We rent out small inspection, dispensing and lab automation rigs, and they come back knocked about. We need a miniature lead screw linear slide, complete with its stepper motor, as the standard axis for these rigs.

1. Working stroke: 100 mm.
2. Load: 2.5 kg lying flat at 30 mm/s, and 1 kg lifted upright at 15 mm/s with 1.5 times the needed force in hand.
3. A new slide returns to a position within 0.1 mm, from either side.
4. At most 35 mm wide, 42 mm high and 195 mm long, leads apart, and at most 400 g.
5. It bolts to our metal bench plates with four M3 screws on 18 x 96 mm, without being taken apart. Payload brackets use four M3 screws on a 20 mm square.
6. The motor has a NEMA 11 flange (28 mm square, pilot 22 x 2 mm, four M2.5 on a 23 mm square) to suit our test fixtures.
7. Our drivers give 24 V and 0.67 A a phase, two phases, and drop to half current at rest. Allow about 5 W a slide. Leads of at least 250 mm end in a four-pin XH-type plug, 2.5 mm pitch.
8. Indoor use from -20 to 50 °C, with some dust. It moves a quarter of the time and holds for the rest.
9. The rigs have no limit switches. They home against an end, and customers run slides into the ends at full motor force. Nothing may break.
10. Our workshop must be able to change the part of the drive that wears first, with hand tools and without opening the motor.
11. 5,000 a year, at a middle price.

The maker should be a small-motor firm with its own range of 28 mm steppers, with machining, grinding, press work, casting, moulding, winding, sheet metal and finishing in house or nearby, and the usual suppliers of extrusions, boards and standard parts.

**Design reasoning**

**What the load asks of the screw**

The upright lift sets the drive. The payload is 1 kg and I allow 56 g for the carriage, so the screw carries 1.056 x 9.81 = 10.4 N, or 15.5 N with the reserve of 1.5. Lying flat, 2.5 kg has only to be accelerated and moved against the guide's drag.

I consider two threads on a 6 mm screw with crests 1.5 mm apart. A single start has a lead of 1.5 mm and locks itself. But 30 mm/s then needs 1,200 rpm, and the nut's flanks slide 11 mm for each millimetre of travel. It can also wedge when a customer drives it into an end. Four starts give a lead of 6 mm: 300 rpm, 2.9 mm of sliding per millimetre, and a thread that backs out of a stall. Hard use decides for four starts. The price is that an upright load may sink when the current is off. The buyer must still say if that can do harm; if so, a brake is needed.

One full step is 6 / 200 = 0.03 mm. I take 62 % efficiency for brass on greased steel. The lift then needs 10.4 x 0.006 / (2π x 0.62) = 0.016 N m, or 0.024 with the reserve. I expect a 28 mm motor of 30 mm length to pull 0.029 N m slowly, 0.020 at 300 rpm, and to hold 0.06. At the carriage that is 19 N up to 7 mm/s, 13 N at 30 mm/s and 39 N at standstill. A straight line between the first two gives 16.9 N at 15 mm/s, too close to 15.5 N to prove the reserve; 30 mm/s upright would have only 1.25. The 39 N is also the load case for running into an end.

**Fitting it into 35 x 195 mm**

If the screw lay beside the guide, half the motor (14 mm), half the nut (4.2 mm) and the full width of a 20 mm guide block would add up to over 38 mm. So the screw goes above the guide. The slide becomes 29.5 mm wide and 36.6 mm high.

For the guide, two 5 mm rods held only at their ends would be cheap. With 12.5 N in the middle of a 135 mm span, each sags 12.5 x 135³ / (48 x 200,000 x 30.7) = 0.10 mm. A 9 mm profile rail is screwed down at seven places and has no such span. I buy an MGN9 rail, 131.5 mm long, with one short block. It carries both wipers through the full 100 mm.

A coupling between motor and screw, with a thrust bearing of its own, would add about 25 mm and make the slide some 201 mm long. Since the maker builds the motor, the screw can be fixed in the rotor. The length is then motor 30, motor plate 6, span 135 and end plate 5.5, together 176.5 mm. The span holds the 31.5 mm carriage, the stroke and 1.75 mm to spare at each end.

**One screw, three supports**

The rotor's bearings, the nut and a bearing at the tip all want to set the screw's line, and the nut's height comes through base, rail, block and carriage. Tolerances alone would be dear. Instead the motor plate can shift 0.25 mm each way on the base until its two screws are tight, so the nut lines it up. The end plate sits on a ledge cut in one set-up with the rail's seat. The base's underside stands 0.3 mm proud of both plates, so bolting down doesn't disturb the setting.

The tip bearing runs on the screw's crests with 0.02 mm of play and lets the screw grow lengthwise. With its 4.2 mm root, the screw buckles at π² x 190,000 x 15.3 / 135² = 1.6 kN, far above 39 N.

**Frame and carriage**

The base is a 6063 extrusion with a 6.3 mm floor and 1.5 mm walls, sawn and then milled where it locates something. I reckon it at 73 g. In steel it would add nearly 140 g and break the 400 g limit. Plates and carriage are milled from 6061 bar, as their bores and seats need machining anyway. All are black anodised.

The plates are the end stops. A 39 N push at the end plate's top edge, 29.5 mm from its heel, loads screws with a 3.3 mm lever: 349 N, or 174 N each. That is 51 MPa in an M2.5 screw.

The nut is turned brass, 12 mm long, with about 82 mm² of thread contact. A stall presses it with 0.5 MPa. It is the part meant to wear. Its flange lies flush in the carriage's motor end.

**The motor**

Most of it follows ordinary stepper practice, with tools shared across the maker's range: 34 stamped stator sheets of 0.5 mm, two moulded nylon formers, eight coils, and two 50-tooth rotor stacks with a magnet ring between them. The air gap is only 0.06 mm, so each die-cast cap centres on a register in the stator's honed bore, and the register and bearing pocket are turned in one chucking.

The shaft is the special piece: a non-magnetic 304 sleeve, with the bought screw 18 mm deep in its socket and laser-welded at the mouth. The front bearing, 8 x 14 x 4 mm, takes thrust both ways. Outward, a collar and the pocket's floor carry it. Inward, it hangs on about 100 mm² of pressed and bonded inner ring and 160 mm² of bonded outer ring, so 39 N makes at most 0.39 MPa. A wave washer behind the rear bearing preloads both with 6 N.

At 0.67 A and 5.6 ohm a phase the winding takes 2 x 0.67² x 5.6 = 5.0 W, and 1.3 W at half current. Four leads, 300 mm long, leave through a rubber grommet toward the bench, where the motor stands 7.8 mm clear. Nothing electric travels with the carriage.

**Assembly and the workshop**

The motor is built up on its rear cap and gets its plate. The carriage, with its nut, is wound onto the screw. Base, rail and block come up from below, with the motor plate's screws finger tight, and the end plate goes on. The carriage is tightened to the block at the far end, which sets the nut sideways. It then runs to the motor, pulls the plate into line, and the plate is tightened from behind.

To change a nut, take off the payload bracket, undo the end plate's two screws and the carriage's four, then turn the screw until the carriage runs off its end. The motor stays closed. The lining up is repeated afterwards.

**Check against the brief**

1. Stroke 100 mm: met, 103.5 mm between stops. At the motor-end stop one wiper leaves the rail, and the rail's chamfer leads it back.
2. Loads and speeds: to be tested. Upright, 16.9 / 1.5 - 10.4 leaves 0.9 N for the drag of the guide's wipers, and the motor's torque is an estimate. If it falls short, the motor must grow into the spare 18.5 mm of length.
3. Return within 0.1 mm: to be tested. The nut has 0.04 mm of backlash and no spring, so wear adds to it. A thrust reversal above the 6 N preload also moves the rotor through the front bearing's play, which must be held under 0.06 mm.
4. Size and mass: met, 29.5 x 36.6 x 176.5 mm and about 330 g, within 35 x 42 x 195 mm and 400 g.
5. Mounting: met, four holes on 18 x 96 mm and, in the table, four M3 on a 20 mm square. The carriage moves aside to uncover each pair of bench screws.
6. Flange: met, 28 mm square, pilot 22 x 2 mm, four M2.5 on a 23 mm square.
7. Electrical: met, 5.0 W moving, 2.2 W on average, and 300 mm leads. Half current holds about 19 N, against 10.4 N upright.
8. Climate and duty: to be tested. The leads are good for 80 °C, which relies on the half current and on the metal bench. Screw and rail are greased but open to dust; if the test shows wear, they need a cover.
9. Running into the ends: to be tested over many hits. Without friction the thread gives 63 N, or 83 MPa in screws that yield at 640 or more; the blow of a load that arrives at 30 mm/s comes on top and must be worked out.
10. Wearing part: met for the nut. A worn screw takes the rotor with it.
11. Price: not costed; it needs a quote at 5,000 a year.

Four more weak spots. The front cap's seat still lacks recesses for the four pegs on the last stator sheet, which hold it 0.25 mm off: the cut for them points out of the metal and must be turned round. The motor plate stands 6.25 mm above the carriage's table, so a bracket that overhangs toward the motor needs a spacer; the buyer's brackets must be checked for that. The carriage's screws get only 2.8 mm of thread, because the block's holes are 3 mm deep. And at the far end the nut's height may be 0.17 mm off at worst, which I estimate bends the screw with 30 N; 0.07 mm is likelier, and the play takes that up; the ledge, bearing seat, guide and nut bore all need closer limits to rule out the 30 N.

design.py (build123d, millimetres) builds the pieces and their assembly, and ends with product, the parts list, where each made piece names the folder of its shop programs. Its other words: bodies: what moves as one, the first standing still; joins: how the copies of a body hold; joints: a tree, each at 0 in the pose drawn; flexible: thin and springy; stops: copies that meet at the end of a range; couples: gears, screws, belts and cables; cables: drawn only; order: each copy with the way it comes from, and how far; show: about six seconds of the product at work; stands: false if it is held, hung or bolted down; mounted: what a wall, door or bench holds; in_place: wound, tied or threaded where it sits; carries: the load of its use; yearly: how many are made in a year; spec: the ratings, loads, sizes and flows of such a product; lead: screwed in along its way; aside: pushed off its place meanwhile; drives: what moves each axis; tools: tool points with their payload; tolerances: datums, sizes and fits that matter, by piece. Part 1 of 2:

FILE: design.py
"""Miniature lead screw slide: NEMA 11 stepper with a Tr6 screw fixed in its rotor, MGN9 guide, 100 mm stroke.

The screw's axis is z. The base lies toward +y, the carriage's table toward -y, the motor's rear face on z = 0.
"""
from math import cos, radians, sin, tan

from build123d import *


# ---- Holes for metric screws
M3, M3_DRILL, M3_CLEAR, M3_PITCH = 3, 2.5, 3.4, 0.5
M25, M25_DRILL, M25_CLEAR, M25_PITCH = 2.5, 2.05, 2.9, 0.45
DRILL_POINT, TAP_CHAMFER = 140, 0.15
PAN_HEAD_D, PAN_HEAD_H = 5, 2.1
FLAT_HEAD_D, COUNTERSINK_D = 5.6, 5.8
CROSS_HEAD_D, CROSS_HEAD_H, CROSS_SINK_D = 4.7, 1.5, 5.6  # ISO 7046 M2.5 and its countersink
CAP_HEADS = {M25: (4.5, 2), M3: (5.5, 2.5)}  # ISO 4762: head, key
EDGE, CORNER_R = 0.2, 0.4  # edge break and corners of the anodised pieces
LEAD_IN = 0.3  # chamfer of seats and spigots

# ---- Base
WIDTH = 29.5
PLATE_EDGE_Y = 21.5  # screw axis to the lower edge of both plates
SOLE = 0.3  # the base's underside stands proud of the plates, so that it alone seats wherever the motor plate is set
AXIS_HEIGHT = PLATE_EDGE_Y + SOLE  # screw axis to the base's underside
BASE_HEIGHT, FLOOR, WALL = 14 + SOLE, 6 + SOLE, 1.5
PROFILE_R = 0.4
SPAN = 135  # between the plates
STEP, WALL_GAP = 1, 0.1  # the floor runs into each plate and seats there; the walls stop just short
FLOOR_Y = AXIS_HEIGHT - FLOOR
RAIL_GROOVE_DEPTH, RAIL_GROOVE_PLAY = 0.5, 0.1
LEDGE_Y = FLOOR_Y + 0.2  # at each end of the floor, cut in one set-up with the rail's seat
MOUNT_ACROSS, MOUNT_ALONG, MOUNT_BORE_D, MOUNT_BORE_DEPTH = 18, 96, 6, 3.3
PLATE_SCREW_SPACING, PLATE_SCREW_Y, PLATE_SCREW_L = 19, PLATE_EDGE_Y - 3.3, 10
PLATE_THREAD_DEPTH, PLATE_DRILL_DEPTH = 6.5, 8

# ---- Guide: MGN9 rail and MGN9C block
RAIL_W, RAIL_H, RAIL_END = 9, 6.5, 5  # end: from the first hole toward the motor
RAIL_L = 131.5  # carries both wipers through the working stroke; past it, the end's chamfer leads a wiper back on
RAIL_PITCH, RAIL_HOLES, RAIL_HOLE_D, RAIL_BORE_D, RAIL_BORE_DEPTH = 20, 7, 3.5, 6, 3.5
RAIL_SCREW_L = 8
RACE_R, RACE_BELOW_TOP, RACE_SET_OFF, GUIDE_EDGE = 0.8, 1.8, 0.2, 0.3
GUIDE_BALL_D, GUIDE_BALLS, CIRCUIT_W = 1.56, 31, 3  # in each circuit; from its loaded row to its return row
BLOCK_GAP, WIPER_GAP = 0.15, 0.04  # round the rail
BLOCK_W, BLOCK_H, BLOCK_L, BLOCK_ABOVE_SEAT = 20, 8, 19, 10
BLOCK_HOLES_ACROSS, BLOCK_HOLES_ALONG, BLOCK_THREAD_DEPTH, BLOCK_DRILL_DEPTH = 15, 10, 3, 3.8
RETURN_L, WIPER_L, RETURN_INSET = 4, 1, 0.2
WIPER_SCREW_D, WIPER_SCREW_L, WIPER_SCREW_SPACING, WIPER_SCREW_BELOW_TOP = 1.4, 7, 9, 1.9
WIPER_SCREW_HEAD, WIPER_SCREW_PITCH, WIPER_THREAD_DEPTH = (2.2, 0.6), 0.3, 3
RAIL_SEAT_Y = FLOOR_Y + RAIL_GROOVE_DEPTH
RAIL_TOP_Y = RAIL_SEAT_Y - RAIL_H
BLOCK_TOP_Y = RAIL_SEAT_Y - BLOCK_ABOVE_SEAT
RACE_X, RACE_Y = RAIL_W / 2 + RACE_SET_OFF, RAIL_TOP_Y + RACE_BELOW_TOP
CIRCUITS = [(side * (RACE_X + CIRCUIT_W / 2), RACE_Y) for side in (-1, 1)]

# ---- Plates
MOTOR_PLATE_T, END_PLATE_T = 6, 5.5
END_PLATE_TOP_Y = -8
MOTOR_PLATE_TOP_Y, MOTOR_PLATE_R = -WIDTH / 2, 2
PLATE_HOLE_D = 10
MOTOR_BORE_D, MOTOR_BORE_DEPTH, MOTOR_SCREW_L = 5.5, 3.7, 5
PILOT_RECESS_DEPTH = 2.3
# Until its two cap screws are tightened the motor plate shifts so far each way on the base, and the nut lines it up
PLATE_FLOAT = 0.25
FLOAT_HOLE_D, FLOAT_BORE_D = M25 + 2 * PLATE_FLOAT, CAP_HEADS[M25][0] + 2 * PLATE_FLOAT
FLOAT_BORE_DEPTH, FLOAT_SCREW_L = 2.7, 8
MOTOR_REBATE_Y = LEDGE_Y - PLATE_FLOAT

# ---- Carriage and nut
CARRIAGE_L, TABLE_Y = 31.5, -8.5
CARRIAGE_BORE_D, CARRIAGE_BORE_DEPTH, CARRIAGE_SCREW_L = 6.5, 3.3, 14
PAYLOAD_SQUARE, PAYLOAD_THREAD_DEPTH, PAYLOAD_DRILL_DEPTH = 20, 5.5, 7
NUT_BORE_D, NUT_PLAY = 8.5, 0.05
NUT_L = 12
FLANGE_D, FLANGE_FLATS, FLANGE_T, FLANGE_CORNER_R = 22, 10, 2.5, 1.6
FLANGE_PLAY = 0.2
NUT_SCREW_SPACING = 15
NUT_SCREW_L, NUT_THREAD_DEPTH, NUT_DRILL_DEPTH = 6, 4.3, 5.5

# ---- Lead screw: rolled bar Tr6 x 6 (P1.5), four starts, right hand, ISO 2904 form
SCREW_D, PITCH, STARTS, FLANK = 6, 1.5, 4, 15
LEAD = PITCH * STARTS
CREST_GAP, BACKLASH = 0.15, 0.04
CREST_D = SCREW_D - 0.02  # slides into the rotor shaft, and floats lengthwise in the tip bearing
PITCH_D, NUT_MINOR_D = SCREW_D - PITCH / 2, SCREW_D - PITCH
ROOT_D, NUT_MAJOR_D = NUT_MINOR_D - 2 * CREST_GAP, SCREW_D + 2 * CREST_GAP
THREAD_LEADS = 27
SCREW_L, SCREW_END_D = THREAD_LEADS * LEAD, 4  # both ends are chamfered to below the root
NUT_MOUTH_D = 6.5

# ---- Bearings: bore, outside, width
FRONT_BEARING = (8, 14, 4)  # MR148ZZ
REAR_BEARING = (5, 13, 4)  # 695ZZ
TIP_BEARING = (6, 12, 4)  # MR126ZZ
BALLS = 8
SEAT_PLAY = 0.02  # the rear outer ring floats; the front one and the tip's are bonded
FRONT_SEAT_D, REAR_SEAT_D, TIP_SEAT_D = (bearing[1] + SEAT_PLAY for bearing in (FRONT_BEARING, REAR_BEARING, TIP_BEARING))

# ---- Rotor shaft: a non-magnetic sleeve that takes the screw
JOURNAL_FIT = 0.005  # k5, tight in the inner rings
FRONT_JOURNAL_D, REAR_JOURNAL_D = FRONT_BEARING[0] + JOURNAL_FIT, REAR_BEARING[0] + JOURNAL_FIT
SHOULDER_D, SHOULDER_L, COLLAR_D, COLLAR_L, NOSE_D, NOSE_L = 7.2, 1.5, 9.4, 2.1, 7.8, 4
ROTOR_BORE, ROTOR_PLAY = 8.5, 0.06  # the stacks slide on and are bonded
KEY_W, KEY_TIP_R, KEY_PLAY, KEY_GAP = 1.5, 3.9, 0.04, 0.06  # a tab in each sheet's bore
SOCKET_DEPTH, SOCKET_DRILL_D, SOCKET_DRILL_DEPTH, CENTRE_D = 18, 5.8, 19.5, 1.6
ROTOR_SEAT_D, KEYWAY_W, KEYWAY_FLOOR_R = ROTOR_BORE - ROTOR_PLAY, KEY_W + KEY_PLAY, KEY_TIP_R - KEY_GAP

# ---- Motor: NEMA 11 flange
MOTOR_W, MOTOR_R, MOTOR_HOLE_SQUARE, PILOT_D, PILOT_H = 28, 3, 23, 22, 2
PILOT_PLAY = 0.04
CAP_L, REAR_HOLE_D = 6.5, 8
FRONT_HOLE_D = 11
CORNER_NOTCH_D, CORNER_NOTCH_DEPTH, CAP_EDGE_R = 5.6, 1.8, 0.5
TIE_HEAD = (4.5, 1.7)  # JIS B 1111 M2.5
TIE_SCREW_L, TIE_HOLE_D = 25, 2.8
CAP_ROOM, CAP_FLOOR, FRONT_FLOOR, CAP_FILLET = 12.7, 1.2, 1.8, 0.8  # room: axis to the inside of the wall
REGISTER_H, REGISTER_PLAY = 1.3, 0.02  # the bearing boss centres in the stator's honed bore
CAST_STOCK, DRAFT_OUT, DRAFT_IN = 0.3, 3, 4
SHEET = 0.5
STATOR_SHEETS, ROTOR_SHEETS = 34, 12  # rotor sheets in each half
LOCK_D, LOCK_H, LOCK_GRIP, LOCKS = 1, 0.25, 0.02, 4  # interlocks: half-sheared pegs, tight in the pits of the next sheet
STATOR_LOCK, ROTOR_LOCK = (14.7, 33), (5.8, 45)  # radius and angle of the first
LOCK_RECESS_D, LOCK_RECESS_DEPTH = 1.5, 0.5
ROTOR_D, AIR_GAP, ROTOR_TEETH = 16, 0.06, 50
TOOTH_GAP, TOOTH_DEPTH = 0.6, 0.45  # leaves teeth 0.4 of their pitch wide, on rotor and stator
POLES, POLE_TEETH, POLE_W, SHOE, YOKE, SLOT_MOUTH = 8, 5, 2.4, 9, 12.2, 1.8  # shoe, yoke: from the axis
MAGNET_D, MAGNET_BORE, MAGNET_T = 15, 8.6, 1.5
WAVE_D, WAVE_BORE, WAVE_T, WAVE_H, WAVE_FREE_H, WAVES = 12.7, 10.3, 0.12, 0.8, 1.3, 3
FRONT_POCKET, REAR_POCKET = 4.5, CAP_L - CAP_FLOOR  # pocket floors, from the cap's seat
STATOR_BORE, STACK_L = ROTOR_D + 2 * AIR_GAP, STATOR_SHEETS * SHEET
REGISTER_D = STATOR_BORE - REGISTER_PLAY
ROTOR_HALF_L = ROTOR_SHEETS * SHEET
MOTOR_L = 2 * CAP_L + STACK_L
TOOTH_ANGLE, POLE_ANGLE = 360 / ROTOR_TEETH, 360 / POLES
TOOTH_PHASE = TOOTH_ANGLE / 4  # from the key: a stack that is turned over stands half a tooth from the other

# ---- Winding, board and leads
LINER_T, LINER_L, LINER_PLAY, LINER_DRAFT = 0.7, 8.3, 0.05, 0.5
RIM_T, RIM_H, LIP_W, FORMER_R = 0.8, 2.7, 5, 0.25
PEG_D, PEG_H, PEG_RADIUS, POST_W = 1, 1.2, 11.5, 1.6
COIL_BUILD, MAGNET_WIRE_D = 1.6, 0.2
BOARD_T, BOARD_BORE_R, BOARD_EDGE, BOARD_HALF_ANGLE = 0.8, 8.9, 12.1, 76
PEG_HOLE_D, COIL_HOLE_D, COIL_HOLE_RADIUS = 1.1, 0.5, 10.9
LEAD_D, LEAD_PITCH, LEAD_PAD_Y = 1.3, 1.5, 10.7  # UL1007, 26 AWG
GROMMET_W, GROMMET_FLARE, GROMMET_OUT = 8, 0.7, 2.5
LEAD_GRIP, GROMMET_WALL = 0.25, 0.85  # the grommet's slot is so much narrower than a lead; the rubber under it
PLUG_W, PLUG_L, PLUG_H, PLUG_PITCH = 10.7, 7.5, 4.1, 2.5  # JST XHP-4
PLUG_AT, PLUG_TURN = (16, 48), -35  # the leads are drawn shorter than their 300 mm
WINDOW_IN, WINDOW_OUT = SHOE + LINER_PLAY + LINER_T, YOKE - LINER_PLAY - LINER_T
BOBBIN_W = POLE_W + 2 * (LINER_PLAY + LINER_T)
PEG_ANGLES = [90 - POLE_ANGLE / 2, 90 + POLE_ANGLE / 2]
COIL_HOLE_ANGLES = {"A+": 90 - 1.5 * POLE_ANGLE, "B+": 90 - POLE_ANGLE, "B-": 90 + POLE_ANGLE, "A-": 90 + 1.5 * POLE_ANGLE}
LEAD_X = {name: (1.5 - k) * LEAD_PITCH for k, name in enumerate(("B+", "A+", "A-", "B-"))}  # on the board and in the grommet
PLUG_PINS = ("A+", "A-", "B+", "B-")  # pins 1 to 4: one phase on each of the driver's bridges

# ---- Levels along the screw
STACK_Z = CAP_L
REAR_BEARING_Z = CAP_FLOOR + WAVE_H  # also the rear end of the rotor shaft
FRONT_BEARING_Z = STACK_Z + STACK_L + FRONT_POCKET - FRONT_BEARING[2]
MAGNET_Z = FRONT_BEARING_Z - COLLAR_L - ROTOR_HALF_L - MAGNET_T
BOARD_Z = STACK_Z - RIM_H - BOARD_T
LEAD_Z, GROMMET_SLOT_Z = BOARD_Z - LEAD_D / 2, CAP_FLOOR + GROMMET_WALL + (LEAD_D - LEAD_GRIP) / 2
BASE_Z = MOTOR_L + MOTOR_PLATE_T + SPAN / 2  # middle of base and rail
END_PLATE_Z = BASE_Z + SPAN / 2
ROTOR_SEAT_START, COLLAR_END = REAR_BEARING[2] + SHOULDER_L, FRONT_BEARING_Z - REAR_BEARING_Z  # along the shaft, from its rear end
COLLAR_START, NOSE_START = COLLAR_END - COLLAR_L, COLLAR_END + FRONT_BEARING[2]
SHAFT_L = NOSE_START + NOSE_L
SCREW_Z = REAR_BEARING_Z + SHAFT_L - SOCKET_DEPTH - (SOCKET_DRILL_D - SCREW_END_D) / 2  # its chamfer stops on the socket's step
CARRIAGE_Z = BASE_Z + 1
NUT_Z = CARRIAGE_Z - CARRIAGE_L / 2
TRAVEL = [MOTOR_L + MOTOR_PLATE_T - NUT_Z, END_PLATE_Z - NUT_Z - CARRIAGE_L]  # plate to plate; the working stroke is the middle 100
SCREW_TURN = 360 * ((SCREW_Z + PITCH / 2 - NUT_Z) % PITCH) / LEAD  # its ridges lie in the nut's grooves

MOTOR_HOLES = [(x * MOTOR_HOLE_SQUARE / 2, y * MOTOR_HOLE_SQUARE / 2) for x, y in ((1, 1), (-1, 1), (-1, -1), (1, -1))]
PLATE_HOLES = [(x * PLATE_SCREW_SPACING / 2, PLATE_SCREW_Y) for x in (-1, 1)]
NUT_HOLES = [(x * NUT_SCREW_SPACING / 2, 0) for x in (-1, 1)]
RAIL_HOLES_Z = [(k - (RAIL_HOLES - 1) / 2) * RAIL_PITCH for k in range(RAIL_HOLES)]
CORNERS = ((-1, -1), (1, -1), (1, 1), (-1, 1))
BLOCK_HOLES = [(x * BLOCK_HOLES_ACROSS / 2, z * BLOCK_HOLES_ALONG / 2) for x, z in CORNERS]
PAYLOAD_HOLES = [(x * PAYLOAD_SQUARE / 2, z * PAYLOAD_SQUARE / 2) for x, z in CORNERS]
MOUNT_HOLES = [(x * MOUNT_ACROSS / 2, z * MOUNT_ALONG / 2) for x, z in CORNERS]
WIPER_HOLES = [(x * WIPER_SCREW_SPACING / 2, BLOCK_TOP_Y + WIPER_SCREW_BELOW_TOP) for x in (-1, 1)]

UP = (Align.CENTER, Align.CENTER, Align.MIN)
DOWN = (Align.CENTER, Align.CENTER, Align.MAX)


# ---- Features that several pieces share
def polar(radius, angle):
    return radius * cos(radians(angle)), radius * sin(radians(angle))


def facing_table(y):
    """The plane at y that looks the way the table does; its axes are x and z."""
    return Plane.XZ.offset(-y)


def facing_motor(z):
    """The plane at z that looks toward the motor; its axes are -x and y."""
    return Plane((0, 0, z), x_dir=(-1, 0, 0), z_dir=(0, 0, -1))


def turned(outline):
    """A solid of revolution about z, from (radius, z) corners."""
    with BuildPart() as body:
        with BuildSketch(Plane.XZ) as section:
            Polygon(*outline, align=None)
        revolve(section.sketch, Axis.Z)
    return body.part


def tapped_hole(thread, drill, thread_depth, drill_depth):
    """A blind tapped hole below z = 0, with its chamfer and the drill's point."""
    point = drill / 2 / tan(radians(DRILL_POINT / 2))
    return turned([(0, 0), (thread / 2 + TAP_CHAMFER, 0), (thread / 2, -TAP_CHAMFER), (thread / 2, -thread_depth),
                   (drill / 2, -thread_depth), (drill / 2, -drill_depth), (0, -drill_depth - point)])


def octagon(apothem, mode=Mode.ADD):
    """An octagon with a flat across each pole."""
    return RegularPolygon(apothem, POLES, major_radius=False, rotation=POLE_ANGLE / 2, mode=mode)


def lock_places(radius, angle):
    return [polar(radius, angle + k * 360 / LOCKS) for k in range(LOCKS)]


def interlocked_sheet(outline, locks):
    """One sheet of a stack: a peg above and a pit below at each lock. The die presses each sheet onto the one before."""
    with BuildPart() as sheet:
        extrude(outline, SHEET)
        with Locations(*lock_places(*locks)):
            Cylinder(LOCK_D / 2, LOCK_H, align=UP, mode=Mode.SUBTRACT)
            with Locations((0, 0, SHEET)):
                Cylinder((LOCK_D + LOCK_GRIP) / 2, LOCK_H, align=UP)
    return sheet.part


def thread_groove(floor_d, open_d, width):
    """One turn of a trapezoidal groove that is width wide at the pitch diameter."""
    floor, mouth = (abs(d - PITCH_D) / 2 * tan(radians(FLANK)) for d in (floor_d, open_d))
    with BuildPart() as groove:
        with BuildLine() as path:
            Helix(LEAD, LEAD, PITCH_D / 2)
        with BuildSketch(Plane.XZ) as section:
            Polygon((floor_d / 2, floor - width / 2), (open_d / 2, -mouth - width / 2),
                    (open_d / 2, mouth + width / 2), (floor_d / 2, width / 2 - floor), align=None)
        sweep(section.sketch, path.line, is_frenet=True)
    return groove.part


# ---- Frame
def base_section():
    with BuildSketch() as section:
        with Locations((0, AXIS_HEIGHT)):
            Rectangle(WIDTH, BASE_HEIGHT, align=(Align.CENTER, Align.MAX))
        with Locations((0, FLOOR_Y)):
            Rectangle(WIDTH - 2 * WALL, BASE_HEIGHT, align=(Align.CENTER, Align.MAX), mode=Mode.SUBTRACT)
        fillet(section.vertices(), PROFILE_R)
    return section.sketch


def make_base():
    """Extruded channel. Its floor runs past the walls, as a ledge, into the rebate of each plate."""
    with BuildPart() as base:
        extrude(base_section(), SPAN / 2 + STEP, both=True)
        with Locations(*[(0, LEDGE_Y, end * (SPAN / 2 + STEP)) for end in (-1, 1)]):
            Box(WIDTH, BASE_HEIGHT, 2 * (STEP + WALL_GAP), align=(Align.CENTER, Align.MAX, Align.CENTER), mode=Mode.SUBTRACT)
        with Locations(facing_table(FLOOR_Y)):
            # seat and holes for an MGN9 rail
            Box(RAIL_W + RAIL_GROOVE_PLAY, SPAN + 2 * STEP, RAIL_GROOVE_DEPTH, align=DOWN, mode=Mode.SUBTRACT)
            with Locations(*[(0, z) for z in RAIL_HOLES_Z]):
                CounterSinkHole(M3 / 2, M3 / 2 + TAP_CHAMFER + RAIL_GROOVE_DEPTH, FLOOR, 90)
            with Locations(*MOUNT_HOLES):
                CounterBoreHole(M3_CLEAR / 2, MOUNT_BORE_D / 2, MOUNT_BORE_DEPTH, FLOOR)
        with Locations(Plane.XY.offset(SPAN / 2 + STEP), facing_motor(-SPAN / 2 - STEP)):
            with Locations(*PLATE_HOLES):
                add(tapped_hole(M25, M25_DRILL, PLATE_THREAD_DEPTH, PLATE_DRILL_DEPTH), mode=Mode.SUBTRACT)
    return base.part


def plate_outline(top_y, top_r=CORNER_R):
    with BuildSketch() as outline:
        with Locations((0, PLATE_EDGE_Y)):
            Rectangle(WIDTH, PLATE_EDGE_Y - top_y, align=(Align.CENTER, Align.MAX))
        fillet(outline.vertices().group_by(Axis.Y)[0], top_r)
        fillet(outline.vertices().group_by(Axis.Y)[-1], CORNER_R)
    return outline.sketch


def plate_blank(outline, thickness, rebate_y):
    """Inner face on z = 0, with the rebate for the base's floor."""
    with BuildPart() as plate:
        extrude(outline, thickness)
        levels = plate.edges().group_by(Axis.Z)
        chamfer(levels[0] + levels[-1], EDGE)
        with Locations((0, rebate_y)):
            Box(WIDTH, BASE_HEIGHT, STEP, align=(Align.CENTER, Align.MIN, Align.MIN), mode=Mode.SUBTRACT)
    return plate.part


def make_motor_plate():
    """Takes a NEMA 11 flange: pilot 22, four M2.5 on a 23 square. Its rebate and counterbores leave it room to be set on the base."""
    recess_r, hole_r = (PILOT_D + PILOT_PLAY) / 2, PLATE_HOLE_D / 2
    with BuildPart() as plate:
        add(plate_blank(plate_outline(MOTOR_PLATE_TOP_Y, MOTOR_PLATE_R), MOTOR_PLATE_T, MOTOR_REBATE_Y))
        with Locations(*[(x, y, MOTOR_PLATE_T) for x, y in PLATE_HOLES]):
            CounterBoreHole(FLOAT_HOLE_D / 2, FLOAT_BORE_D / 2, FLOAT_BORE_DEPTH, MOTOR_PLATE_T)
        add(turned([(0, 0), (hole_r + EDGE, 0), (hole_r, EDGE), (hole_r, MOTOR_PLATE_T - PILOT_RECESS_DEPTH),
                    (recess_r, MOTOR_PLATE_T - PILOT_RECESS_DEPTH), (recess_r, MOTOR_PLATE_T - LEAD_IN),
                    (recess_r + LEAD_IN, MOTOR_PLATE_T), (0, MOTOR_PLATE_T)]), mode=Mode.SUBTRACT)
        with Locations(facing_motor(0)):
            with Locations(*MOTOR_HOLES):
                CounterBoreHole(M25_CLEAR / 2, MOTOR_BORE_D / 2, MOTOR_BORE_DEPTH, MOTOR_PLATE_T)
    return plate.part


def make_end_plate():
    """Takes an MR126 bearing, flush with the inner face. Its rebate sits on the base's ledge."""
    seat_r, depth, hole_r = TIP_SEAT_D / 2, TIP_BEARING[2], PLATE_HOLE_D / 2
    with BuildPart() as plate:
        add(plate_blank(plate_outline(END_PLATE_TOP_Y), END_PLATE_T, LEDGE_Y))
        with Locations(*[(x, y, END_PLATE_T) for x, y in PLATE_HOLES]):
            CounterSinkHole(M25_CLEAR / 2, COUNTERSINK_D / 2, END_PLATE_T, 90)
        add(turned([(0, 0), (seat_r + LEAD_IN, 0), (seat_r, LEAD_IN), (seat_r, depth), (hole_r, depth),
                    (hole_r, END_PLATE_T - EDGE), (hole_r + EDGE, END_PLATE_T), (0, END_PLATE_T)]), mode=Mode.SUBTRACT)
    return plate.part


# ---- Carriage, nut and screw
def flange_outline(play=0):
    with BuildSketch() as outline:
        Circle((FLANGE_D + play) / 2)
        Rectangle(FLANGE_D + 1, FLANGE_FLATS + play, mode=Mode.INTERSECT)
        fillet(outline.vertices(), FLANGE_CORNER_R + play / 2)
    return outline.sketch


def make_carriage():
    """Sits on an MGN9C block: four M3 at 15 x 10. The nut's flange lies sunk in the end toward the motor."""
    end, bore_r = CARRIAGE_L / 2, NUT_BORE_D / 2
    with BuildPart() as carriage:
        with Locations(facing_table(TABLE_Y)):
            Box(WIDTH, CARRIAGE_L, BLOCK_TOP_Y - TABLE_Y, align=DOWN)
        fillet(carriage.edges().filter_by(Axis.Y), CORNER_R)
        levels = carriage.edges().group_by(Axis.Y)
        chamfer(levels[0] + levels[-1], EDGE)
        with BuildSketch(Plane.XY.offset(-end)):
            add(flange_outline(FLANGE_PLAY))
        extrude(amount=FLANGE_T, mode=Mode.SUBTRACT)
        add(turned([(0, FLANGE_T - end), (bore_r + LEAD_IN, FLANGE_T - end), (bore_r, FLANGE_T - end + LEAD_IN),
                    (bore_r, end), (0, end)]), mode=Mode.SUBTRACT)
        with Locations(facing_motor(FLANGE_T - end)):
            with Locations(*NUT_HOLES):
                add(tapped_hole(M25, M25_DRILL, NUT_THREAD_DEPTH, NUT_DRILL_DEPTH), mode=Mode.SUBTRACT)
        with Locations(facing_table(TABLE_Y)):
            with Locations(*BLOCK_HOLES):
                CounterBoreHole(M3_CLEAR / 2, CARRIAGE_BORE_D / 2, CARRIAGE_BORE_DEPTH)
            with Locations(*PAYLOAD_HOLES):
                add(tapped_hole(M3, M3_DRILL, PAYLOAD_THREAD_DEPTH, PAYLOAD_DRILL_DEPTH), mode=Mode.SUBTRACT)
    return carriage.part


def threaded_bar(groove, leads):
    """From z = 0, so many leads long, with a groove at every pitch."""
    with BuildPart() as one_lead:
        Cylinder(CREST_D / 2, LEAD, align=UP)
        with Locations(*[(0, 0, k * PITCH) for k in range(-STARTS, STARTS + 1)]):
            add(groove, mode=Mode.SUBTRACT)
    ends = one_lead.faces().filter_by(GeomType.PLANE).sort_by(Axis.Z)
    skin = [Pos(0, 0, k * LEAD) * face for k in range(leads) for face in one_lead.faces() - ends]
    return Solid(Shell([ends[0], *skin, Pos(0, 0, (leads - 1) * LEAD) * ends[-1]]))


def make_lead_nut():
    groove = thread_groove(NUT_MAJOR_D, NUT_MINOR_D - 0.2, PITCH / 2 + BACKLASH)
    with BuildPart() as nut:
        extrude(flange_outline(), FLANGE_T)
        Cylinder((NUT_BORE_D - NUT_PLAY) / 2, NUT_L, align=UP)
        chamfer(nut.edges().sort_by(Axis.Z)[-1], LEAD_IN)
        with Locations(facing_motor(0)):
            with Locations(*NUT_HOLES):
                CounterSinkHole(M25_CLEAR / 2, CROSS_SINK_D / 2, FLANGE_T, 90)
        mouth, bore = NUT_MOUTH_D / 2, NUT_MINOR_D / 2
        add(turned([(0, 0), (mouth, 0), (bore, mouth - bore), (bore, NUT_L - (mouth - bore)), (mouth, NUT_L), (0, NUT_L)]), mode=Mode.SUBTRACT)
        with Locations(*[(0, 0, k * PITCH) for k in range(-STARTS, round(NUT_L / PITCH) + 1)]):
            add(groove, mode=Mode.SUBTRACT)
    return nut.part


def make_lead_screw():
    """Rolled bar as it is sold: cut to length, with a chamfer at each end."""
    end_r, rise = SCREW_END_D / 2, SCREW_D - SCREW_END_D / 2
    groove = thread_groove(ROOT_D, SCREW_D + 0.2, PITCH / 2)
    with BuildPart() as screw:
        add(threaded_bar(groove, THREAD_LEADS))
        add(turned([(end_r, 0), (SCREW_D, 0), (SCREW_D, rise)]), mode=Mode.SUBTRACT)
        add(turned([(end_r, SCREW_L), (SCREW_D, SCREW_L), (SCREW_D, SCREW_L - rise)]), mode=Mode.SUBTRACT)
    return screw.part


# ---- Motor caps: seat on z = 0, outer face toward +z
def cap_outside(length):
    with BuildPart() as outside:
        with BuildSketch(Plane.XY.offset(-CAST_STOCK)):
            RectangleRounded(MOTOR_W, MOTOR_W, MOTOR_R)
        extrude(amount=length + CAST_STOCK, taper=DRAFT_OUT)
    return outside.part


def cap_casting(length, floor_z, pocket_z, bearing):
    """The shell of a cap as die-cast, with stock on the seat, the register and the bearing pocket."""
    boss_end, slope = -REGISTER_H - CAST_STOCK, tan(radians(DRAFT_IN))
    boss_r, pocket_r = STATOR_BORE / 2 + CAST_STOCK - 0.05, bearing[1] / 2 - CAST_STOCK + 0.05
    with BuildPart() as casting:
        add(cap_outside(length))
        with BuildSketch(Plane.XY.offset(-CAST_STOCK)) as room:
            octagon(CAP_ROOM)
            fillet(room.vertices(), 2 * CAP_FILLET)
        extrude(amount=floor_z + CAST_STOCK, taper=DRAFT_IN, mode=Mode.SUBTRACT)
        add(turned([(0, boss_end), (boss_r, boss_end), (boss_r + (floor_z - boss_end) * slope, floor_z), (0, floor_z)]))
        fillet(casting.edges().filter_by_position(Axis.Z, floor_z - 0.01, floor_z + 0.01), CAP_FILLET)
        add(turned([(0, boss_end), (pocket_r, boss_end), (pocket_r - (pocket_z - boss_end) * slope, pocket_z - CAST_STOCK),
                    (0, pocket_z - CAST_STOCK)]), mode=Mode.SUBTRACT)
    return casting.part


def cored_shaft_hole(d, start, end):
    return turned([(0, start), (d / 2, start), (d / 2 + (end - start) * tan(radians(DRAFT_IN)), end), (0, end)])


def cap_seat_cut(pocket_d, pocket_z):
    """What the lathe takes from the stator's side, in one chucking: seat, register and the bearing's pocket."""
    register_r, pocket_r, clear = REGISTER_D / 2, pocket_d / 2, -2 * REGISTER_H
    return turned([(0, clear), (MOTOR_W, clear), (MOTOR_W, 0), (register_r, 0), (register_r, LEAD_IN - REGISTER_H),
                   (register_r - LEAD_IN, -REGISTER_H), (pocket_r + LEAD_IN, -REGISTER_H), (pocket_r, LEAD_IN - REGISTER_H),
                   (pocket_r, pocket_z), (0, pocket_z)])


def front_cap_casting():
    with BuildPart() as casting:
        add(cap_casting(CAP_L + CAST_STOCK, CAP_L - FRONT_FLOOR, FRONT_POCKET, FRONT_BEARING))
        fillet(casting.edges().group_by(Axis.Z)[-1], CAP_EDGE_R + CAST_STOCK)
        with BuildSketch(Plane.XY.offset(CAP_L + CAST_STOCK)):
            Circle(PILOT_D / 2 + CAST_STOCK + 0.1)
        extrude(amount=PILOT_H, taper=DRAFT_IN)
        fillet(casting.faces().filter_by(Plane.XY).sort_by(Axis.Z)[-2].inner_wires()[0].edges(), 0.6)
        add(cored_shaft_hole(FRONT_HOLE_D, FRONT_POCKET - CAST_STOCK, CAP_L + CAST_STOCK + PILOT_H), mode=Mode.SUBTRACT)
    return casting.part


def make_front_cap():
    """NEMA 11 flange. Its four tapped holes take the plate's screws from the front and the tie screws from behind."""
    pilot_r, top = PILOT_D / 2, CAP_L + PILOT_H
    with BuildPart() as cap:
        add(front_cap_casting())
        add(cap_seat_cut(FRONT_SEAT_D, FRONT_POCKET), mode=Mode.SUBTRACT)
        add(turned([(0, top), (pilot_r - LEAD_IN, top), (pilot_r, top - LEAD_IN), (pilot_r, CAP_L), (MOTOR_W, CAP_L),
                    (MOTOR_W, top + 1), (0, top + 1)]), mode=Mode.SUBTRACT)
        with Locations(*MOTOR_HOLES):
            Hole(M25 / 2)
        with Locations(*lock_places(*STATOR_LOCK)):
            Hole(LOCK_RECESS_D / 2, LOCK_RECESS_DEPTH)
    return cap.part


def grommet_plan(reach):
    """A dovetail in the cap's wall, so that a pull on the leads wedges it."""
    half = GROMMET_W / 2
    with BuildSketch() as plan:
        Polygon((-half - GROMMET_FLARE, CAP_ROOM), (half + GROMMET_FLARE, CAP_ROOM), (half, MOTOR_W / 2), (half, reach),
                (-half, reach), (-half, MOTOR_W / 2), align=None)
    return plan.sketch


def grommet_notch():
    with BuildPart() as notch:
        with BuildSketch(Plane.XY.offset(REAR_POCKET)):
            add(grommet_plan(MOTOR_W / 2 + GROMMET_OUT))
            with Locations((0, CAP_ROOM)):
                Rectangle(GROMMET_W + 2 * GROMMET_FLARE, 2, align=(Align.CENTER, Align.MAX))
        extrude(amount=-REAR_POCKET - CAST_STOCK, taper=-DRAFT_OUT)
    return notch.part


def rear_cap_casting():
    notch_z = CAP_L - CORNER_NOTCH_DEPTH
    with BuildPart() as casting:
        add(cap_casting(CAP_L, REAR_POCKET, REAR_POCKET, REAR_BEARING))
        # corners cut back for the heads of the tie screws
        with BuildSketch(Plane.XY.offset(CAP_L)):
            with GridLocations(MOTOR_HOLE_SQUARE + CORNER_NOTCH_D, MOTOR_HOLE_SQUARE + CORNER_NOTCH_D, 2, 2):
                RectangleRounded(2 * CORNER_NOTCH_D, 2 * CORNER_NOTCH_D, CORNER_NOTCH_D / 2)
        extrude(amount=notch_z - CAP_L, taper=DRAFT_IN, mode=Mode.SUBTRACT)
        fillet(casting.edges().group_by(Axis.Z)[-1], CAP_EDGE_R)
        add(grommet_notch(), mode=Mode.SUBTRACT)
        add(cored_shaft_hole(REAR_HOLE_D, REAR_POCKET - CAST_STOCK, CAP_L), mode=Mode.SUBTRACT)
    return casting.part


def make_rear_cap():
    with BuildPart() as cap:
        add(rear_cap_casting())
        add(cap_seat_cut(REAR_SEAT_D, REAR_POCKET), mode=Mode.SUBTRACT)
        with Locations(*MOTOR_HOLES):
            Hole(TIE_HOLE_D / 2)
    return cap.part


# ---- Stator
def slots(inset=0, mouth=SLOT_MOUTH):
    """The eight winding slots, smaller all round by inset, each with its mouth toward the bore."""
    with BuildSketch() as pattern:
        octagon(YOKE - inset)
        octagon(SHOE + inset, Mode.SUBTRACT)
        with PolarLocations(SHOE, POLES):
            Rectangle(MOTOR_W / 2, POLE_W + 2 * inset, mode=Mode.SUBTRACT)
        if mouth:
            with PolarLocations(SHOE + 0.3, POLES, POLE_ANGLE / 2):
                Rectangle(3, mouth)
    return pattern.sketch


STATOR_GAP_ANGLES = [pole * POLE_ANGLE + (gap - (POLE_TEETH - 2) / 2) * TOOTH_ANGLE for pole in range(POLES) for gap in range(POLE_TEETH - 1)]


def make_stator_lamination():
    with BuildSketch() as outline:
        RectangleRounded(MOTOR_W, MOTOR_W, MOTOR_R)
        Circle(STATOR_BORE / 2, mode=Mode.SUBTRACT)
        add(slots(), mode=Mode.SUBTRACT)
        with Locations(*[Location(polar(STATOR_BORE / 2, angle), angle) for angle in STATOR_GAP_ANGLES]):
            Rectangle(2 * TOOTH_DEPTH, TOOTH_GAP, mode=Mode.SUBTRACT)
        with Locations(*MOTOR_HOLES):
            Circle(TIE_HOLE_D / 2, mode=Mode.SUBTRACT)
    return interlocked_sheet(outline.sketch, STATOR_LOCK)


def make_coil_former():
    """Lies on the stack at z = 0 and lines its slots. Rim and lips keep the coils in; two pegs carry the board."""
    lip_in, rim_out = WINDOW_IN - RIM_T, WINDOW_OUT + RIM_T
    with BuildPart() as former:
        with BuildSketch():
            octagon(rim_out)
            octagon(lip_in, Mode.SUBTRACT)
        extrude(amount=LINER_T)
        extrude(slots(LINER_PLAY, mouth=0), -LINER_L, taper=LINER_DRAFT)
        with BuildSketch(Plane.XY.offset(LINER_T)) as windows:
            add(slots(LINER_PLAY + LINER_T))
            fillet([corner for corner in windows.vertices() if Vector(corner.X, corner.Y).length > WINDOW_IN], FORMER_R)
        extrude(amount=-LINER_T - LINER_L, taper=-LINER_DRAFT, mode=Mode.SUBTRACT)
        with BuildSketch(Plane.XY.offset(LINER_T)):
            octagon(rim_out)
            octagon(WINDOW_OUT, Mode.SUBTRACT)
            with PolarLocations(WINDOW_IN - RIM_T / 2, POLES):
                Rectangle(RIM_T, LIP_W)
            with Locations(*[Location(polar(PEG_RADIUS + RIM_T / 2, angle), angle) for angle in PEG_ANGLES]):
                SlotCenterToCenter(RIM_T, POST_W)
        extrude(amount=RIM_H - LINER_T)
        with Locations(*[(*polar(PEG_RADIUS, angle), RIM_H) for angle in PEG_ANGLES]):
            Cylinder(PEG_D / 2, PEG_H, align=UP)
    return former.part


def make_coil():
    """The turns round one pole, which lies along x; z = 0 is the middle of the stack."""
    inside = STACK_L + 2 * LINER_T
    with BuildPart() as coil:
        with BuildSketch(Plane.YZ.offset(WINDOW_IN)):
            RectangleRounded(BOBBIN_W + 2 * COIL_BUILD, inside + 2 * COIL_BUILD, COIL_BUILD + 0.1)
            Rectangle(BOBBIN_W, inside, mode=Mode.SUBTRACT)
        extrude(amount=WINDOW_OUT - WINDOW_IN)
        fillet(coil.edges().filter_by(Axis.X, reverse=True), FORMER_R + 0.05)
    return coil.part


def board_outline():
    with BuildSketch() as outline:
        octagon(BOARD_EDGE)
        Circle(BOARD_BORE_R, mode=Mode.SUBTRACT)
        Polygon((0, 0), polar(MOTOR_W, 90 - BOARD_HALF_ANGLE), (0, MOTOR_W), polar(MOTOR_W, 90 + BOARD_HALF_ANGLE),
                align=None, mode=Mode.INTERSECT)
    return outline.sketch


def make_winding_board():
    """Joins the four ends of the two phases to the leads."""
    with BuildPart() as board:
        extrude(board_outline(), BOARD_T)
        with Locations(*[polar(PEG_RADIUS, angle) for angle in PEG_ANGLES]):
            Hole(PEG_HOLE_D / 2)
        with Locations(*[polar(COIL_HOLE_RADIUS, angle) for angle in COIL_HOLE_ANGLES.values()]):
            Hole(COIL_HOLE_D / 2)
    return board.part


def make_lead_grommet():
    """Grips the four leads, and keeps a pull off their solder pads."""
    with BuildPart() as grommet:
        extrude(grommet_plan(MOTOR_W / 2 + GROMMET_OUT), REAR_POCKET)
        with BuildSketch(facing_table(CAP_ROOM)):
            with Locations((0, GROMMET_SLOT_Z - CAP_FLOOR)):
                SlotCenterToCenter(3 * LEAD_PITCH, LEAD_D - LEAD_GRIP)
        extrude(amount=-MOTOR_W / 2, mode=Mode.SUBTRACT)
    return grommet.part


# ---- Rotor
def make_rotor_shaft():
    """Rear journal, keyed seat for the stacks, collar, front journal, and a nose with the screw's socket. Each bearing goes on from its own end."""
    rear, shoulder, seat, collar, front, nose = (d / 2 for d in (REAR_JOURNAL_D, SHOULDER_D, ROTOR_SEAT_D, COLLAR_D, FRONT_JOURNAL_D, NOSE_D))
    centre, socket, drill = CENTRE_D / 2, SCREW_D / 2, SOCKET_DRILL_D / 2
    with BuildPart() as shaft:
        add(turned([(0, centre / tan(radians(30))), (centre, 0), (rear - LEAD_IN, 0), (rear, LEAD_IN), (rear, REAR_BEARING[2]),
                    (shoulder, REAR_BEARING[2]), (shoulder, ROTOR_SEAT_START), (seat - LEAD_IN, ROTOR_SEAT_START), (seat, ROTOR_SEAT_START + LEAD_IN),
                    (seat, COLLAR_START), (collar, COLLAR_START), (collar, COLLAR_END), (front, COLLAR_END), (front, NOSE_START),
                    (nose, NOSE_START + LEAD_IN), (nose, SHAFT_L), (0, SHAFT_L)]))
        with Locations((0, 0, SHAFT_L)):
            add(turned([(0, 0), (socket + LEAD_IN * tan(radians(30)), 0), (socket, -LEAD_IN), (socket, -SOCKET_DEPTH), (drill, -SOCKET_DEPTH),
                        (drill, -SOCKET_DRILL_DEPTH), (0, -SOCKET_DRILL_DEPTH - drill / tan(radians(DRILL_POINT / 2)))]), mode=Mode.SUBTRACT)
        with BuildSketch(Plane.YZ.offset(KEYWAY_FLOOR_R)):
            SlotCenterPoint((0, COLLAR_START / 2), (0, COLLAR_START), KEYWAY_W)
        extrude(amount=collar, mode=Mode.SUBTRACT)
    return shaft.part


def make_rotor_lamination():
    """The key lies along x. Each stack goes on with its pegs away from the magnet, which sets the two half a tooth apart."""
    with BuildSketch() as outline:
        Circle(ROTOR_D / 2)
        with PolarLocations(ROTOR_D / 2, ROTOR_TEETH, TOOTH_PHASE):
            Rectangle(2 * TOOTH_DEPTH, TOOTH_GAP, mode=Mode.SUBTRACT)
        Circle(ROTOR_BORE / 2, mode=Mode.SUBTRACT)
        with Locations((KEY_TIP_R, 0)):
            Rectangle(KEY_W, KEY_W, align=(Align.MIN, Align.CENTER))
    return interlocked_sheet(outline.sketch, ROTOR_LOCK)


# ---- Bought pieces
def make_rotor_magnet():
    with BuildPart() as magnet:
        Cylinder(MAGNET_D / 2, MAGNET_T, align=UP)
        Hole(MAGNET_BORE / 2)
    return magnet.part


def bearing_sizes(bore, outside):
    """Radius of the balls' circle, of a ball, and half the gap between the rings."""
    return (bore + outside) / 4, (outside - bore) / 8, 0.0875 * (outside - bore)


def make_inner_ring(bore, outside, width):
    circle_r, ball_r, gap = bearing_sizes(bore, outside)
    with BuildPart() as ring:
        Cylinder(circle_r - gap, width, align=UP)
        Hole(bore / 2)
        with Locations((0, 0, width / 2)):
            Torus(circle_r, ball_r + 0.02, mode=Mode.SUBTRACT)
    return ring.part


def make_outer_ring(bore, outside, width):
    circle_r, ball_r, gap = bearing_sizes(bore, outside)
    with BuildPart() as ring:
        Cylinder(outside / 2, width, align=UP)
        chamfer(ring.edges().filter_by(GeomType.CIRCLE), 0.2)
        Hole(circle_r - gap + 0.1)
        with Locations((0, 0, 0), (0, 0, width)):
            Cylinder(outside / 2 - 0.9, 0.4, mode=Mode.SUBTRACT)
        with Locations((0, 0, width / 2)):
            Cylinder(circle_r + gap, width - 1, mode=Mode.SUBTRACT)
            with PolarLocations(circle_r, BALLS):
                Sphere(ball_r, rotation=(0, 90, 0))
    return ring.part


def make_wave_washer():
    """As it sits, pressed down from its free height: it preloads both bearings with 6 N, and with 1 to 10 N over the 0.4 that its room may stray."""
    rise, steps = (WAVE_H - WAVE_T) / 2, 12 * WAVES
    with BuildPart() as washer:
        for half in (0, 180):
            sections = []
            for angle in [half + 360 * k / steps for k in range(steps // 2 + 1)]:
                middle = (*polar((WAVE_D + WAVE_BORE) / 4, angle), WAVE_H / 2 + rise * cos(radians(WAVES * angle)))
                with BuildSketch(Plane(middle, x_dir=polar(1, angle), z_dir=polar(1, angle - 90)), mode=Mode.PRIVATE) as section:
                    Rectangle((WAVE_D - WAVE_BORE) / 2, WAVE_T)
                sections.append(section.sketch)
            loft(sections)
    return washer.part


def rail_section(play=0):
    with BuildSketch() as section:
        with Locations((0, RAIL_SEAT_Y - RAIL_H / 2)):
            Rectangle(RAIL_W + 2 * play, RAIL_H + 2 * play)
        chamfer(section.vertices(), GUIDE_EDGE)
        with Locations(*[(side * RACE_X, RACE_Y) for side in (-1, 1)]):
            Circle(RACE_R - play, mode=Mode.SUBTRACT)
    return section.sketch


def make_rail():
    with BuildPart() as rail:
        with BuildSketch(Plane.XY.offset(RAIL_HOLES_Z[0] - RAIL_END)):
            add(rail_section())
        extrude(amount=RAIL_L)
        ends = rail.edges().group_by(Axis.Z)
        chamfer(ends[0] + ends[-1], EDGE)
        with Locations(facing_table(RAIL_TOP_Y)):
            with Locations(*[(0, z) for z in RAIL_HOLES_Z]):
                CounterBoreHole(RAIL_HOLE_D / 2, RAIL_BORE_D / 2, RAIL_BORE_DEPTH, RAIL_H)
                CounterSinkHole(RAIL_HOLE_D / 2, RAIL_BORE_D / 2 + EDGE, RAIL_H, 90)
    return rail.part


def block_section(inset, play):
    with BuildSketch() as section:
        with Locations((0, BLOCK_TOP_Y + BLOCK_H / 2)):
            Rectangle(BLOCK_W - 2 * inset, BLOCK_H - 2 * inset)
        chamfer(section.vertices(), GUIDE_EDGE)
        add(rail_section(play), mode=Mode.SUBTRACT)
    return section.sketch


def make_guide_block():
    with BuildPart() as block:
        extrude(block_section(0, BLOCK_GAP), BLOCK_L / 2, both=True)
        with Locations(*CIRCUITS):
            with GridLocations(CIRCUIT_W, 0, 2, 1):
                Cylinder(RACE_R, BLOCK_L, mode=Mode.SUBTRACT)
        with Locations(facing_table(BLOCK_TOP_Y)):
            with Locations(*BLOCK_HOLES):
                Hole(M3 / 2, BLOCK_DRILL_DEPTH)
        with Locations(Plane.XY.offset(BLOCK_L / 2), facing_motor(-BLOCK_L / 2)):
            with Locations(*WIPER_HOLES):
                Hole(WIPER_SCREW_D / 2, WIPER_THREAD_DEPTH)
    return block.part


def block_end(length, play):
    with BuildPart() as end:
        extrude(block_section(RETURN_INSET, play), length)
        with Locations(*WIPER_HOLES):
            Hole(WIPER_SCREW_D / 2 + 0.05)
    return end.part


def make_ball_return():
    """Its two channels turn the balls from the loaded rows into the return bores."""
    with BuildPart() as end:
        add(block_end(RETURN_L, BLOCK_GAP))
        with Locations(*CIRCUITS):
            Torus(CIRCUIT_W / 2, RACE_R, rotation=(90, 0, 0), mode=Mode.SUBTRACT)
    return end.part


def make_wiper():
    return block_end(WIPER_L, WIPER_GAP)


def make_ball_circuit():
    with BuildSketch(Plane.XZ) as circuit:
        SlotCenterToCenter(BLOCK_L, CIRCUIT_W, rotation=90)
    path = circuit.sketch.face().outer_wire()
    with BuildPart() as balls:
        with Locations(*[path @ (k / GUIDE_BALLS) for k in range(GUIDE_BALLS)]):
            Sphere(GUIDE_BALL_D / 2, rotation=(90, 0, 0))
    return balls.part


def shank(d, length):
    with BuildPart() as body:
        Cylinder(d / 2, length, align=DOWN)
        chamfer(body.edges().sort_by(Axis.Z)[0], 0.12 * d)
    return body.part


def make_cap_screw(length, d=M3):
    """ISO 4762."""
    head_d, key = CAP_HEADS[d]
    with BuildPart() as screw:
        Cylinder(head_d / 2, d, align=UP)
        chamfer(screw.edges().sort_by(Axis.Z)[-1], 0.25)
        with BuildSketch(Plane.XY.offset(d)):
            RegularPolygon(key / 2, 6, major_radius=False)
        extrude(amount=-0.55 * d, mode=Mode.SUBTRACT)
        add(shank(d, length))
    return screw.part


def make_flat_screw(length):
    """ISO 10642 M2.5."""
    with BuildPart() as screw:
        Cone(M25 / 2, FLAT_HEAD_D / 2, (FLAT_HEAD_D - M25) / 2, align=DOWN)
        add(shank(M25, length))
        with BuildSketch():
            RegularPolygon(0.75, 6, major_radius=False)
        extrude(amount=-1.1, mode=Mode.SUBTRACT)
    return screw.part


def cross_point(head_d, depth):
    """The recess for a cross-head driver, below z = 0."""
    with BuildPart() as point:
        with BuildSketch(Plane.XZ, Plane.YZ):
            Polygon((-0.29 * head_d, 0), (-0.1 * head_d, -depth), (0.1 * head_d, -depth), (0.29 * head_d, 0), align=None)
        extrude(amount=0.06 * head_d, both=True)
    return point.part


def make_nut_screw():
    """ISO 7046 M2.5: countersunk, with a cross recess."""
    head_r, cone_h = CROSS_HEAD_D / 2, (CROSS_HEAD_D - M25) / 2
    with BuildPart() as screw:
        add(turned([(0, 0), (head_r, 0), (head_r, cone_h - CROSS_HEAD_H), (M25 / 2, -CROSS_HEAD_H), (0, -CROSS_HEAD_H)]))
        add(shank(M25, NUT_SCREW_L))
        add(cross_point(CROSS_HEAD_D, CROSS_HEAD_H), mode=Mode.SUBTRACT)
    return screw.part


def make_pan_screw(length, d=M25, head_d=PAN_HEAD_D, head_h=PAN_HEAD_H):
    """Pan head with a cross recess; ISO 7045 M2.5 unless other sizes are given."""
    with BuildPart() as screw:
        Cylinder(head_d / 2, head_h, align=UP)
        fillet(screw.edges().sort_by(Axis.Z)[-1], 0.55 * head_h)
        with Locations((0, 0, head_h)):
            add(cross_point(head_d, 0.6 * head_h), mode=Mode.SUBTRACT)
        add(shank(d, length))
    return screw.part


def make_plug():
    """Four-pin housing with two keying ribs; the leads enter at y = 0."""
    with BuildPart() as plug:
        Box(PLUG_W, PLUG_L, PLUG_H, align=(Align.CENTER, Align.MIN, Align.MIN))
        Box(PLUG_W + 1.6, 0.8, PLUG_H, align=(Align.CENTER, Align.MIN, Align.MIN))
        with Locations(*[(side * 1.5 * PLUG_PITCH, 0, PLUG_H) for side in (-1, 1)]):
            Box(0.8, PLUG_L - 1, 0.7, align=(Align.CENTER, Align.MIN, Align.MIN))
        with Locations((0, 0, PLUG_H / 2)):
            with GridLocations(PLUG_PITCH, 0, 4, 1):
                Box(1.9, 6, 2.4, mode=Mode.SUBTRACT)
        with Locations((0, PLUG_L, PLUG_H / 2)):
            with GridLocations(PLUG_PITCH, 0, 4, 1):
                Box(1, 6, 1, mode=Mode.SUBTRACT)
    return plug.part

if __name__ == "__main__":
    stator_lamination, rotor_lamination, former, coil = make_stator_lamination(), make_rotor_lamination(), make_coil_former(), make_coil()
    ball_circuit, ball_return, wiper = make_ball_circuit(), make_ball_return(), make_wiper()
    rail_screw, carriage_screw, float_screw = make_cap_screw(RAIL_SCREW_L), make_cap_screw(CARRIAGE_SCREW_L), make_cap_screw(FLOAT_SCREW_L, M25)
    plate_screw, motor_screw, nut_screw = make_flat_screw(PLATE_SCREW_L), make_pan_screw(MOTOR_SCREW_L), make_nut_screw()
    tie_screw, wiper_screw = make_pan_screw(TIE_SCREW_L, M25, *TIE_HEAD), make_pan_screw(WIPER_SCREW_L, WIPER_SCREW_D, *WIPER_SCREW_HEAD)
    flip, toward_table = Rot(0, 180, 0), Rot(90, 0, 0)
    head_sunk, cross_head_sunk = (COUNTERSINK_D - FLAT_HEAD_D) / 2, (CROSS_SINK_D - M25) / 2 - CROSS_HEAD_H
    block_ends = [Pos(0, 0, CARRIAGE_Z) * turn * Pos(0, 0, BLOCK_L / 2) for turn in (flip, Rot(0, 0, 0))]
    plates = [Pos(0, 0, BASE_Z) * turn * Pos(0, 0, SPAN / 2) for turn in (flip, Rot(0, 0, 0))]
    rotor_halves = [Pos(0, 0, MAGNET_Z) * Rot(180, 0, 0), Pos(0, 0, MAGNET_Z + MAGNET_T)]
    plug_place = Pos(*PLUG_AT) * Rot(0, 0, PLUG_TURN)

    assembly = Compound(children=[
        Pos(0, 0, BASE_Z) * make_base(),  # Base-1
        plates[0] * make_motor_plate(),  # Motor plate-1
        plates[1] * make_end_plate(),  # End plate-1
        *[plates[0] * Pos(x, y, MOTOR_PLATE_T - FLOAT_BORE_DEPTH) * float_screw for x, y in PLATE_HOLES],  # Motor plate screw
        *[plates[1] * Pos(x, y, END_PLATE_T - head_sunk) * plate_screw for x, y in PLATE_HOLES],  # Plate screw
        Pos(0, 0, BASE_Z) * make_rail(),  # Guide rail-1
        *[Pos(0, RAIL_TOP_Y + RAIL_BORE_DEPTH, BASE_Z + z) * toward_table * rail_screw for z in RAIL_HOLES_Z],  # Rail screw
        Pos(0, 0, CARRIAGE_Z) * make_guide_block(),  # Guide block-1
        *[Pos(x, y, CARRIAGE_Z) * ball_circuit for x, y in CIRCUITS],  # Ball circuit
        *[end * ball_return for end in block_ends],  # Ball return
        *[end * Pos(0, 0, RETURN_L) * wiper for end in block_ends],  # Wiper
        *[end * Pos(x, y, RETURN_L + WIPER_L) * wiper_screw for end in block_ends for x, y in WIPER_HOLES],  # Wiper screw
        Pos(0, 0, CARRIAGE_Z) * make_carriage(),  # Carriage-1
        *[Pos(x, TABLE_Y + CARRIAGE_BORE_DEPTH, CARRIAGE_Z + z) * toward_table * carriage_screw for x, z in BLOCK_HOLES],  # Carriage screw
        Pos(0, 0, NUT_Z) * make_lead_nut(),  # Lead nut-1
        *[Pos(x, y, NUT_Z + cross_head_sunk) * flip * nut_screw for x, y in NUT_HOLES],  # Nut screw
        Pos(0, 0, SCREW_Z) * Rot(0, 0, SCREW_TURN) * make_lead_screw(),  # Lead screw-1
        Pos(0, 0, END_PLATE_Z) * make_outer_ring(*TIP_BEARING),  # Tip bearing outer ring-1
        Pos(0, 0, END_PLATE_Z) * make_inner_ring(*TIP_BEARING),  # Tip bearing inner ring-1
        *[Pos(x, y, MOTOR_L + MOTOR_PLATE_T - MOTOR_BORE_DEPTH) * motor_screw for x, y in MOTOR_HOLES],  # Motor screw
        Pos(0, 0, STACK_Z + STACK_L) * make_front_cap(),  # Motor front cap-1
        Pos(0, 0, STACK_Z) * flip * make_rear_cap(),  # Motor rear cap-1
        *[Pos(x, y, CORNER_NOTCH_DEPTH) * flip * tie_screw for x, y in MOTOR_HOLES],  # Tie screw
        *[Pos(0, 0, STACK_Z + k * SHEET) * stator_lamination for k in range(STATOR_SHEETS)],  # Stator lamination
        Pos(0, 0, STACK_Z) * flip * former,  # Coil former-1
        Pos(0, 0, STACK_Z + STACK_L) * former,  # Coil former-2
        *[Pos(0, 0, STACK_Z + STACK_L / 2) * Rot(0, 0, k * POLE_ANGLE) * coil for k in range(POLES)],  # Stator coil
        Pos(0, 0, BOARD_Z + BOARD_T) * flip * make_winding_board(),  # Winding board-1
        Pos(0, 0, CAP_FLOOR) * make_lead_grommet(),  # Lead grommet-1
        plug_place * make_plug(),  # Motor plug-1
        Pos(0, 0, REAR_BEARING_Z) * make_rotor_shaft(),  # Rotor shaft-1
        *[half * Pos(0, 0, k * SHEET) * rotor_lamination for half in rotor_halves for k in range(ROTOR_SHEETS)],  # Rotor lamination
        Pos(0, 0, MAGNET_Z) * make_rotor_magnet(),  # Rotor magnet-1
        Pos(0, 0, FRONT_BEARING_Z) * make_outer_ring(*FRONT_BEARING),  # Front bearing outer ring-1
        Pos(0, 0, FRONT_BEARING_Z) * make_inner_ring(*FRONT_BEARING),  # Front bearing inner ring-1
        Pos(0, 0, REAR_BEARING_Z) * make_outer_ring(*REAR_BEARING),  # Motor bearing outer ring-1
        Pos(0, 0, REAR_BEARING_Z) * make_inner_ring(*REAR_BEARING),  # Motor bearing inner ring-1
        Pos(0, 0, CAP_FLOOR) * make_wave_washer(),  # Wave washer-1
    ])


# ---- The product
def copies(piece, count):
    return [f"{piece}-{k + 1}" for k in range(count)]


def stacked(sheets, way):
    """Steps that press each sheet onto the one before."""
    return [{"put": sheets[:1]}, *[{"put": [sheet], "from": way, "travel": 5} for sheet in sheets[1:]]]


def tapped(d, pitch, start, way, depth, male=False):
    return {"male": male, "d": d, "pitch": pitch, "from": list(start), "to": [s + w * depth for s, w in zip(start, way)]}


def wire(d, finish, *points):
    return {"d": d, "finish": finish, "through": [["frame", list(at), list(way)] for at, way in points]}


def lead(name, colour, lift=0):
    """From its pad on the board, through the grommet, to its pin in the plug. A lead that changes places is lifted over the others."""
    x, clear_y, out = LEAD_X[name], MOTOR_W / 2 + GROMMET_OUT + 1, (*polar(1, 90 + PLUG_TURN), 0)
    dx, dy = polar((1.5 - PLUG_PINS.index(name)) * PLUG_PITCH, PLUG_TURN)
    pin = (PLUG_AT[0] + dx, PLUG_AT[1] + dy, PLUG_H / 2)
    over = [((x + (pin[0] - x) / 3, (clear_y + pin[1]) / 2, LEAD_Z + lift), (*polar(1, 90 + PLUG_TURN), 0))] if lift else []
    return wire(LEAD_D, f"{colour} plastic", ((x, LEAD_PAD_Y, LEAD_Z), (0, 1, 0)),
                *[((x, y, GROMMET_SLOT_Z), (0, 1, 0)) for y in (MOTOR_W / 2 - 0.5, clear_y)], *over, (pin, out))


def crossover(first, last, radius, lift):
    """The wire from the coil at one angle to the next coil of its phase, over the front ends of those between."""
    top, way = STACK_Z + STACK_L + LINER_T + COIL_BUILD, 1 if last > first else -1
    between = range(first + way * 30, last - way * 29, way * 30)
    return wire(MAGNET_WIRE_D, "copper", ((*polar(radius, first), top), (0, 0, 1)),
                *[((*polar(radius, angle), top + lift), (*polar(way, angle + 90), 0)) for angle in between],
                ((*polar(radius, last), top), (0, 0, -1)))


def tail(name, coil_angle):
    """The end of a phase, from its coil through its hole in the board."""
    top, hole = STACK_Z - LINER_T - COIL_BUILD, polar(COIL_HOLE_RADIUS, COIL_HOLE_ANGLES[name])
    if coil_angle == COIL_HOLE_ANGLES[name]:
        start = ((*hole, top), (0, 0, -1))
    else:
        start = ((hole[0] * 1.05, BOBBIN_W / 2 + COIL_BUILD, STACK_Z + 2), (0, 0.5, -1))
    return wire(MAGNET_WIRE_D, "copper", start, ((*hole, BOARD_Z), (0, 0, -1)))


def limits(datums, *features):
    return {"general": "ISO 2768-mK", "datums": datums, "features": list(features)}


def cap_limits(pocket_d, pocket_z, *more):
    seat, register = [(CAP_ROOM + MOTOR_W / 2) / 2, 0, 0], [REGISTER_D / 2, 0, (LEAD_IN - REGISTER_H) / 2]
    return limits([seat, register], {"at": register, "size": [-0.002, 0.011]}, {"at": [pocket_d / 2, 0, pocket_z / 2], "size": [-0.011, 0], "position": 0.02},
                  {"at": [pocket_d / 2 - 0.5, 0, pocket_z], "place": 0.03}, *more)


STATOR, ROTOR = copies("Stator lamination", STATOR_SHEETS), copies("Rotor lamination", 2 * ROTOR_SHEETS)
REAR_STACK, FRONT_STACK = ROTOR[:ROTOR_SHEETS], ROTOR[ROTOR_SHEETS:]
COILS = copies("Stator coil", POLES)
BLOCK = ["Guide block-1", *copies("Ball circuit", 2), *copies("Ball return", 2), *copies("Wiper", 2), *copies("Wiper screw", 4)]
RAIL_SCREWS = copies("Rail screw", RAIL_HOLES)
GUIDE = f"miniature linear guide MGN9C, rail {RAIL_L} with one ball block"
MR148, MR126 = ({"bought": f"ball bearing {name}", "material": "bearing steel 100Cr6", "finish": "steel"} for name in ("MR148ZZ 8 x 14 x 4", "MR126ZZ 6 x 12 x 4"))
ANODISED = {"material": "aluminium 6061-T6", "finish": "black anodised"}
FROM_TIP, FROM_REAR, FROM_TABLE, FROM_UNDER = [0, 0, 1], [0, 0, -1], [0, -1, 0], [0, 1, 0]
